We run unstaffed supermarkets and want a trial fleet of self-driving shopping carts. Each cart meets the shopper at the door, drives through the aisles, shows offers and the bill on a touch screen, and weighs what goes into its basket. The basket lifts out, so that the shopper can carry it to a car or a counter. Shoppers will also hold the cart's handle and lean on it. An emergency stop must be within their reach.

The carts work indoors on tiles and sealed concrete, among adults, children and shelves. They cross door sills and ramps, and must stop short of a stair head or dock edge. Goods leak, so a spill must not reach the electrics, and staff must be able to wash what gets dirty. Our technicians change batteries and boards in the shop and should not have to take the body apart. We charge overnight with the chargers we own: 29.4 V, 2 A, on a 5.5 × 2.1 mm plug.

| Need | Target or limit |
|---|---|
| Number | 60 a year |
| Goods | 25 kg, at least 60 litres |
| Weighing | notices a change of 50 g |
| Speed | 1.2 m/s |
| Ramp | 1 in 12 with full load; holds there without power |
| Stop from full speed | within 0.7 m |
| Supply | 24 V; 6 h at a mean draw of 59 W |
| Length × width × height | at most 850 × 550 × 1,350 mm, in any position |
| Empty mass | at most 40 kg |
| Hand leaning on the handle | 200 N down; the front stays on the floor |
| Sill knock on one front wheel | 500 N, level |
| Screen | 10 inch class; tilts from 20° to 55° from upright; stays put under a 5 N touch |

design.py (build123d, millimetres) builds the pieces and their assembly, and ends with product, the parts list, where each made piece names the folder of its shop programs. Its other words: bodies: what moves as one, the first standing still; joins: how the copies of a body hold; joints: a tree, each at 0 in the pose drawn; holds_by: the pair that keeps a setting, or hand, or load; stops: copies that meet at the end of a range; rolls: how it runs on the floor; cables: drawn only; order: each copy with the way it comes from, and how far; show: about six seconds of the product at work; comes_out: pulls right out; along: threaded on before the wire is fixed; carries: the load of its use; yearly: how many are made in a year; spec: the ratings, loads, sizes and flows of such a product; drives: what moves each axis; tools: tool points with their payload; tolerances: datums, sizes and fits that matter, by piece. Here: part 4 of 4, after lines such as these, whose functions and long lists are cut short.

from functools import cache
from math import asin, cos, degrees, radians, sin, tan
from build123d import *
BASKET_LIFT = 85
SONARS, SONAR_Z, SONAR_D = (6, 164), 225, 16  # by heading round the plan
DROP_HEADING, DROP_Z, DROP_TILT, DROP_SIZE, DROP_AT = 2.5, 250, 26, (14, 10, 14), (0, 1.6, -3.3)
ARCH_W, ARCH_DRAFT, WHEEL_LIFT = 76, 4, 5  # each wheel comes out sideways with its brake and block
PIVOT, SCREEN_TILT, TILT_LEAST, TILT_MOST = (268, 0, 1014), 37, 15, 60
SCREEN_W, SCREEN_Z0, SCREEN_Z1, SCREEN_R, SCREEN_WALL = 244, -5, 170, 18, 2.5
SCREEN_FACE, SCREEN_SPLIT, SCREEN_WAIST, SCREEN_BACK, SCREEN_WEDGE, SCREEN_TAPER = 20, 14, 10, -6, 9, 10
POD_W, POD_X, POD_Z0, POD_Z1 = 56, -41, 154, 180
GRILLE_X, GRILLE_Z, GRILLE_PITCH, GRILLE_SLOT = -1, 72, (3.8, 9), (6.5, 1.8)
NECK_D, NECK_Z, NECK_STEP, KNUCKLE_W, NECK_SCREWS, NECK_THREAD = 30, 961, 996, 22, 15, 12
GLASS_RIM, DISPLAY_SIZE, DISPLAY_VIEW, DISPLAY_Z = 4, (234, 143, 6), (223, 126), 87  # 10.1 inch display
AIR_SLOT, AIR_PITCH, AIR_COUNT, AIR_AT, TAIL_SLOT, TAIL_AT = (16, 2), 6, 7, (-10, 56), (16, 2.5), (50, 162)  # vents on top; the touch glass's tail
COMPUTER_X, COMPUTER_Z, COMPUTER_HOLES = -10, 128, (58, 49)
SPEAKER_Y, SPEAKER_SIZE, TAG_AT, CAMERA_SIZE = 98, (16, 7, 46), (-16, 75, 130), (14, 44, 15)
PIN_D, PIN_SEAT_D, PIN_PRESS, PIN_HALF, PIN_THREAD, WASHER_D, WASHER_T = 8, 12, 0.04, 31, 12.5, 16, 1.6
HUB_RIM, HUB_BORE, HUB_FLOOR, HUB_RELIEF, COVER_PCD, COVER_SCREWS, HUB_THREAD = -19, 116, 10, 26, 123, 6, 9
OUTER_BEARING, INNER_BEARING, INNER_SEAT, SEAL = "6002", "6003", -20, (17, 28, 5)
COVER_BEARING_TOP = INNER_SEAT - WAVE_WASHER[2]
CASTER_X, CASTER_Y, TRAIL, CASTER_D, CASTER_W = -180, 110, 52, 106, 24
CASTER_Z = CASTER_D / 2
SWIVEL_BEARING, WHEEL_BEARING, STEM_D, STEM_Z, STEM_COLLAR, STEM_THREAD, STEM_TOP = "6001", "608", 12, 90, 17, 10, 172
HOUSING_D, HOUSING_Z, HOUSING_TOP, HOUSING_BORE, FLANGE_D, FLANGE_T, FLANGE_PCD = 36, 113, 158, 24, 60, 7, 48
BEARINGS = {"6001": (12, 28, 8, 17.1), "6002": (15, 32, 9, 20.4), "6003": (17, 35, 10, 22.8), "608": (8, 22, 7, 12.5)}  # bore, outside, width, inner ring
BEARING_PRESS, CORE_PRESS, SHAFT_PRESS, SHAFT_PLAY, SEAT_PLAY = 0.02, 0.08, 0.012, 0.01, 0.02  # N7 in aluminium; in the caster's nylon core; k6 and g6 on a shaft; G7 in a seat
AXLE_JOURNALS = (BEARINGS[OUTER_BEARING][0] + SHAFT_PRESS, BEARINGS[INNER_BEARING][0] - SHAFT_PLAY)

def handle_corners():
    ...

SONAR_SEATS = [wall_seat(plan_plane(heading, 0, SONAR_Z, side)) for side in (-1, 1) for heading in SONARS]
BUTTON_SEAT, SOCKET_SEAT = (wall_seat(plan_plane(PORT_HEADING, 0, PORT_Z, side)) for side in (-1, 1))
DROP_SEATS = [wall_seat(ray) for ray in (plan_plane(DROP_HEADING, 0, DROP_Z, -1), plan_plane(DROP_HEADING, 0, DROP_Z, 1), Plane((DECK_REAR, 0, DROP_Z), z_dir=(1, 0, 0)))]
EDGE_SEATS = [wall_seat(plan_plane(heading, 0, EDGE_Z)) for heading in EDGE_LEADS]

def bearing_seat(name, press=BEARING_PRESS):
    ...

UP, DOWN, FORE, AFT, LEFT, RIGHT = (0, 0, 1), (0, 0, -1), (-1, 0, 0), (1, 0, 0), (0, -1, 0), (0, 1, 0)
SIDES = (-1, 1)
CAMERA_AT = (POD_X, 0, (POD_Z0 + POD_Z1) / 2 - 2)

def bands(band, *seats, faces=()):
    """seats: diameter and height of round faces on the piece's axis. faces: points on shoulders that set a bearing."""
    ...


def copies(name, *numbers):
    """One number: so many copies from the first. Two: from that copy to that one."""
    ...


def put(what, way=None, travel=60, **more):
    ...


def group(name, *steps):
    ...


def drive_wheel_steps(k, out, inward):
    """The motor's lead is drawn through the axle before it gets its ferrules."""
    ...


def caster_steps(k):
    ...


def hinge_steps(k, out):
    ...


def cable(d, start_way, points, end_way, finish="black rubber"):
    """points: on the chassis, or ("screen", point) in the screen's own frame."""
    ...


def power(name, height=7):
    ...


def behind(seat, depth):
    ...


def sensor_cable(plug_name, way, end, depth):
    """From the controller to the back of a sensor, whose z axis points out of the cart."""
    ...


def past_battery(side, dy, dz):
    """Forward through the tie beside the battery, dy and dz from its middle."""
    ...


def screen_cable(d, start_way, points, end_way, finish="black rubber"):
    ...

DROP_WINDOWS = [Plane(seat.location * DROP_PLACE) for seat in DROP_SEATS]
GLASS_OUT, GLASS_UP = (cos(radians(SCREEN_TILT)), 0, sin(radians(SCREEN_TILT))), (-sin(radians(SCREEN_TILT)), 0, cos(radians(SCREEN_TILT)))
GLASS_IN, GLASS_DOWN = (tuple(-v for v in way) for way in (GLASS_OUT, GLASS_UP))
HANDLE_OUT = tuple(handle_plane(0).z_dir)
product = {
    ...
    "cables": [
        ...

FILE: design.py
        *[sensor_cable("front sonar", [(70, 40 + side * 50, 195), *past_battery(side, -2, -1), (-200, side * 78, SONAR_Z)], SONAR_SEATS[1 + side], 20) for side in SIDES],
        *[sensor_cable("drop", [(90, 35 + side * 55, 205), *past_battery(side, 2, -1), (-200, side * 70, 262), (-203, side * 40, 264)], window, DROP_SIZE[2] + 2) for side, window in zip(SIDES, DROP_WINDOWS)],
        sensor_cable("bumpers", [(80, -40, 190), *past_battery(-1, 0, 2), (-200, -104, 262)], EDGE_SEATS[0], 0),
        sensor_cable("bumpers", [(200, -50, 215), (260, -80, 270)], EDGE_SEATS[1], 0),
        sensor_cable("drop", [(220, 30, 245), (280, 0, 272)], DROP_WINDOWS[2], DROP_SIZE[2] + 2),
        sensor_cable("rear sonar", [(200, 0, 225), (240, -78, 228), (285, -74, 226)], SONAR_SEATS[1], 20), sensor_cable("rear sonar", [(200, 90, 205), (245, 80, 225), (285, 74, 226)], SONAR_SEATS[3], 20),
        cable(4, UP, [power("switch"), power("switch", 22), (220, -28, 200), (270, -29, 232), behind(BUTTON_SEAT, 26)], BUTTON_SEAT.z_dir),
        cable(4, UP, [power("charger"), power("charger", 35), (225, 0, 200), (272, 30, 232), behind(SOCKET_SEAT, 13)], SOCKET_SEAT.z_dir),
        screen_cable(1, AFT, [(COMPUTER_X + 14, 0, COMPUTER_Z), (SCREEN_FACE - SCREEN_WALL - DISPLAY_SIZE[2], 0, COMPUTER_Z)], AFT),
        screen_cable(0.5, FORE, [(SCREEN_FACE - 1, *TAIL_AT), (8, *TAIL_AT), (-1, 42, 157), (-3, 24, COMPUTER_Z + 18)], LEFT),
        screen_cable(2, UP, [(-3, 0, COMPUTER_Z + 24), (-10, 0, 163), (POD_X + CAMERA_SIZE[0], 0, CAMERA_AT[2])], FORE),
        screen_cable(2, RIGHT, [(-3, 24, COMPUTER_Z), (-4, 55, COMPUTER_Z), (TAG_AT[0] + 3, *TAG_AT[1:])], FORE),
        *[screen_cable(1, (0, side, 0), [(x, side * 24, 116), (x, side * 80, 112), (x, side * (SPEAKER_Y + 3), GRILLE_Z + SPEAKER_SIZE[2] / 2)], DOWN, f"{colour} rubber")
          for side in SIDES for x, colour in ((GRILLE_X - 2, "black"), (GRILLE_X + 2, "red"))],
    ],

    # Service, with the shells in place: lift out basket and drip cover, and undo the scale's four screws; fuse, plugs, boards, driver and battery are reached through the bay.
    # Two screws under the base plate free a drive wheel with its brake, and a set screw frees a caster's pin. The front panel opens the column; two screws free the hinge cover,
    # and four more the bezel.
    "order": [
        group("column", put("Column foot-1"), put(copies("Upright", 2), UP), put("Column shelf-1", FORE), put("Neck plate-1", UP), put("Handle bar-1", FORE),
              put(copies("Column cable tie", 4), RIGHT, 20), put(copies("Column cable tie", 5, 8), LEFT, 20)),
        *drive_wheel_steps(1, LEFT, RIGHT), *drive_wheel_steps(2, RIGHT, LEFT), *caster_steps(1), *caster_steps(2),
        group("bracket", put("Caster bracket-1"), put(copies("Clinch nut", 4), DOWN, 20), put(copies("Battery pad", 2) + copies("Sensor cable tie", 2), UP, 40)),
        group("battery bridge", put("Battery bridge-1"), put(copies("Battery pad", 3, 4), DOWN, 100)),
        group("board bridge", put("Board bridge-1"), put(copies("Standoff", 8), DOWN, 20)),
        group("lower shell", put("Lower shell-1"), put("Seam window-1", UP, 20), put("Seam window-2", UP, 20),
              *[put(f"{end} {name}-1", way, 150) for end, way in (("Front", FORE), ("Rear", AFT)) for name in ("bumper switch", "bumper")],
              *[put(f"{name}-{k}", -place.z_dir, 30) for k, places in enumerate(zip(DROP_SEATS, DROP_WINDOWS), 1) for name, place in zip(("Sensor holder", "Drop sensor"), places)],
              *[put(f"{name}-{k}", seat.z_dir * way, 30) for k, seat in enumerate(SONAR_SEATS, 1) for name, way in (("Ultrasonic sensor", 1), ("Sensor nut", -1))],
              put("Power button-1", BUTTON_SEAT.z_dir, 30), put("Power button nut-1", -BUTTON_SEAT.z_dir, 30), put("Charging socket-1", SOCKET_SEAT.z_dir, 30), put("Socket nut-1", -SOCKET_SEAT.z_dir, 20)),
        group("upper shell", put("Upper shell-1"), put(copies("Shell post", 4), DOWN)),
        group("deck", put("Deck-1"), put("Lidar-1", DOWN), put(copies("Lidar screw", 4), UP)),
        group("scale", put("Scale base-1"), put("Cell spacer-1", UP), put("Load cell-1", UP), put(copies("Cell screw", 4), DOWN), put(copies("Overload stop", 4), DOWN, 70), put(copies("Overload stop nut", 4), UP),
              put("Cell spacer-2", UP), put("Weighing deck-1", UP), put(copies("Weighing deck screw", 4), UP)),
        group("head", put("Head cover-1"), put(["Stop button-1", "Barcode reader-1"], AFT), put("Stop button nut-1", FORE)),
        group("handle", put("Handle-1"), put("Grip-1", along="Handle-1"), put(copies("Handle plug", 2), tuple(-v for v in HANDLE_OUT), 50),
              put("Handle root left-1", LEFT, 30), put("Handle root right-1", RIGHT, 30)),
        group("front panel", put("Front panel-1"), put(copies("Handle cap", 2), FORE, 20)),
        group("screen back", put("Screen back-1"), put("Computer-1", GLASS_OUT), put(copies("Computer screw", 4), GLASS_OUT),
              put(["Speaker-1", "Speaker-2", "Radio tag-1", "Screen cable tie-1"], GLASS_OUT), put("Camera-1", GLASS_IN)),
        group("hinge cover", put("Hinge cover-1"), put(copies("Insert", 2), GLASS_OUT, 20)),
        group("bezel", put("Screen bezel-1"), put(copies("Insert", 3, 4), GLASS_DOWN, 20), put(copies("Insert", 5, 6), GLASS_UP, 20), put("Display-1", GLASS_IN), put("Touch glass-1", GLASS_OUT)),
        group("screen", put("Neck-1"), put(["Hinge pin-1", "Stop pin-1"], LEFT), put("Neck sleeve-1", DOWN, 70), *hinge_steps(1, LEFT), *hinge_steps(2, RIGHT),
              put("@screen back", GLASS_IN), put(copies("Leaf screw", 4), GLASS_OUT), put("@bezel", GLASS_OUT), put(copies("Bezel screw", 2), GLASS_DOWN, 20), put(copies("Bezel screw", 3, 4), GLASS_UP, 20)),
        group("basket", put("Basket wall-1"), put("Basket floor-1", DOWN, 50), put("Basket ledge-1", DOWN, 40), put("Basket collar-1", UP, 40)),
        put("Base plate-1"),
        put("@bracket", UP), put(copies("Bracket bolt", 4), DOWN, 30), put(copies("Bracket nut", 4), UP),
        put("@column", UP), put(copies("Foot screw", 4), DOWN, 30),
        put(copies("Long post", 4) + copies("Short post", 2), UP), put(copies("Post screw", 6), DOWN, 30),
        put("Skirt-1", DOWN, 170), put(copies("Skirt spring washer", 6), DOWN, 30), put(copies("Skirt screw", 6), DOWN, 30), put(copies("Skirt front screw", 2), UP),
        put("@caster 1", DOWN, 40), put("@caster 2", DOWN, 40), put(copies("Housing screw with thread lock", 8), UP),
        *[put(f"@drive wheel {k}", path=[[0, 0, WHEEL_LIFT], [0, side * 150, 0]]) for k, side in enumerate(SIDES, 1)], put(copies("Block screw", 4), DOWN, 30),
        put("@lower shell", path=[[0, 0, 240], [40, 0, 0], [0, 0, 630]]), put("@upper shell", path=[[0, 0, 13], [21, 0, 0], [0, 0, 680]]),
        put("@deck", UP, 700), put(copies("Deck screw", 2) + copies("Shelf screw", 2) + copies("Shell screw", 4), UP, 130),
        put("@screen", UP), put(copies("Neck screw", 4), DOWN, 20),
        put("@head", AFT, 90), put(copies("Head screw", 4), AFT, 40),
        put("@handle", HANDLE_OUT, 80), put(copies("Handle bolt with thread lock", 2), tuple(-v for v in HANDLE_OUT), 40),
        put("@front panel", path=[[-70, 0, 0], [0, 0, 48], [-450, 0, 0]]), put(copies("Panel screw", 6), FORE, 40),
        put("@hinge cover", path=[[3 * v for v in GLASS_IN], [-60, 0, 0]]), put(copies("Hinge cover screw", 2), GLASS_OUT, 30),
        put("Servo driver-1", UP, 380), put(copies("Driver screw with thread lock", 4), UP, 380),
        put("@board bridge", UP, 380), put(copies("Board bridge screw with thread lock", 4), UP, 380),
        put(["Power board-1", "Controller board-1"], UP, 380), put(copies("Board screw", 8), UP, 380),
        put("Battery-1", path=[[0, 0, 3], [65, 0, 0], [0, 0, 300]]), put("@battery bridge", path=[[0, 0, 25], [70, 0, 0], [0, 0, 280]]), put(copies("Bridge screw with thread lock", 4), UP, 300),
        put("@scale", UP, 130), put(copies("Scale screw", 4), UP, 130), put("Drip cover-1", UP, 100),
        put("@basket", path=[[0, 0, BASKET_LIFT], [-480, 0, 0]]),
    ],
    "tolerances": {
        "Hub": bands("JS7", (bearing_seat(OUTER_BEARING)[0], HUB_FLOOR + 4), faces=[(14.5, 0, HUB_FLOOR + BEARINGS[OUTER_BEARING][2]), (0, 62, HUB_RIM)]),
        "Hub cover": bands("JS7", (bearing_seat(INNER_BEARING)[0], INNER_SEAT - 4), faces=[(0, 16, COVER_BEARING_TOP - BEARINGS[INNER_BEARING][2]), (0, 62, HUB_RIM)]),
        "Axle": bands("h6", *zip(AXLE_JOURNALS, (HUB_FLOOR + 4, INNER_SEAT - 4)), faces=[(9, 0, HUB_FLOOR), (9, 0, INNER_SEAT)]),
        "Swivel housing": bands("JS7", *[(bearing_seat(SWIVEL_BEARING, press)[0], z) for press, z in ((BEARING_PRESS, HOUSING_Z + 4), (-SEAT_PLAY, HOUSING_TOP - 4))]),
        "Caster stem": bands("h6", (STEM_D, HOUSING_Z + 4)),
        "Caster core": bands("JS7", *[(bearing_seat(WHEEL_BEARING, CORE_PRESS)[0], z) for z in (4 - CASTER_W / 2, CASTER_W / 2 - 4)]),
        "Hinge pin": bands("h6", (PIN_SEAT_D + PIN_PRESS, KNUCKLE_W / 2 - 2)),
        "together": [["Axle block", "Base plate"]],
    },
    "show": [
        {"move": {"roll": 600}, "seconds": 2},
        {"move": {"screen tilt": TILT_LEAST - SCREEN_TILT, "basket lift": BASKET_LIFT}, "seconds": 1},
        {"move": {"screen tilt": 0, "basket lift": 0}, "seconds": 1},
        {"move": {"left swivel": -180, "right swivel": 180}, "seconds": 0.8},
        {"move": {"roll": 0}, "seconds": 1.7},
    ],
    "spec": {
        "grams": 30000,
        "volts": 24, "watts": 59, "run_hours": 6,
        "loads": [{"on": "Handle-1", "newtons": 200, "way": DOWN, "at": [handle_corners()[2][0], 0, handle_corners()[2][2]]},
                  {"on": "Caster fork-1", "newtons": 500, "way": AFT, "at": [CASTER_X + TRAIL, -CASTER_Y, CASTER_Z]}],  # a knock from a sill
    },
}
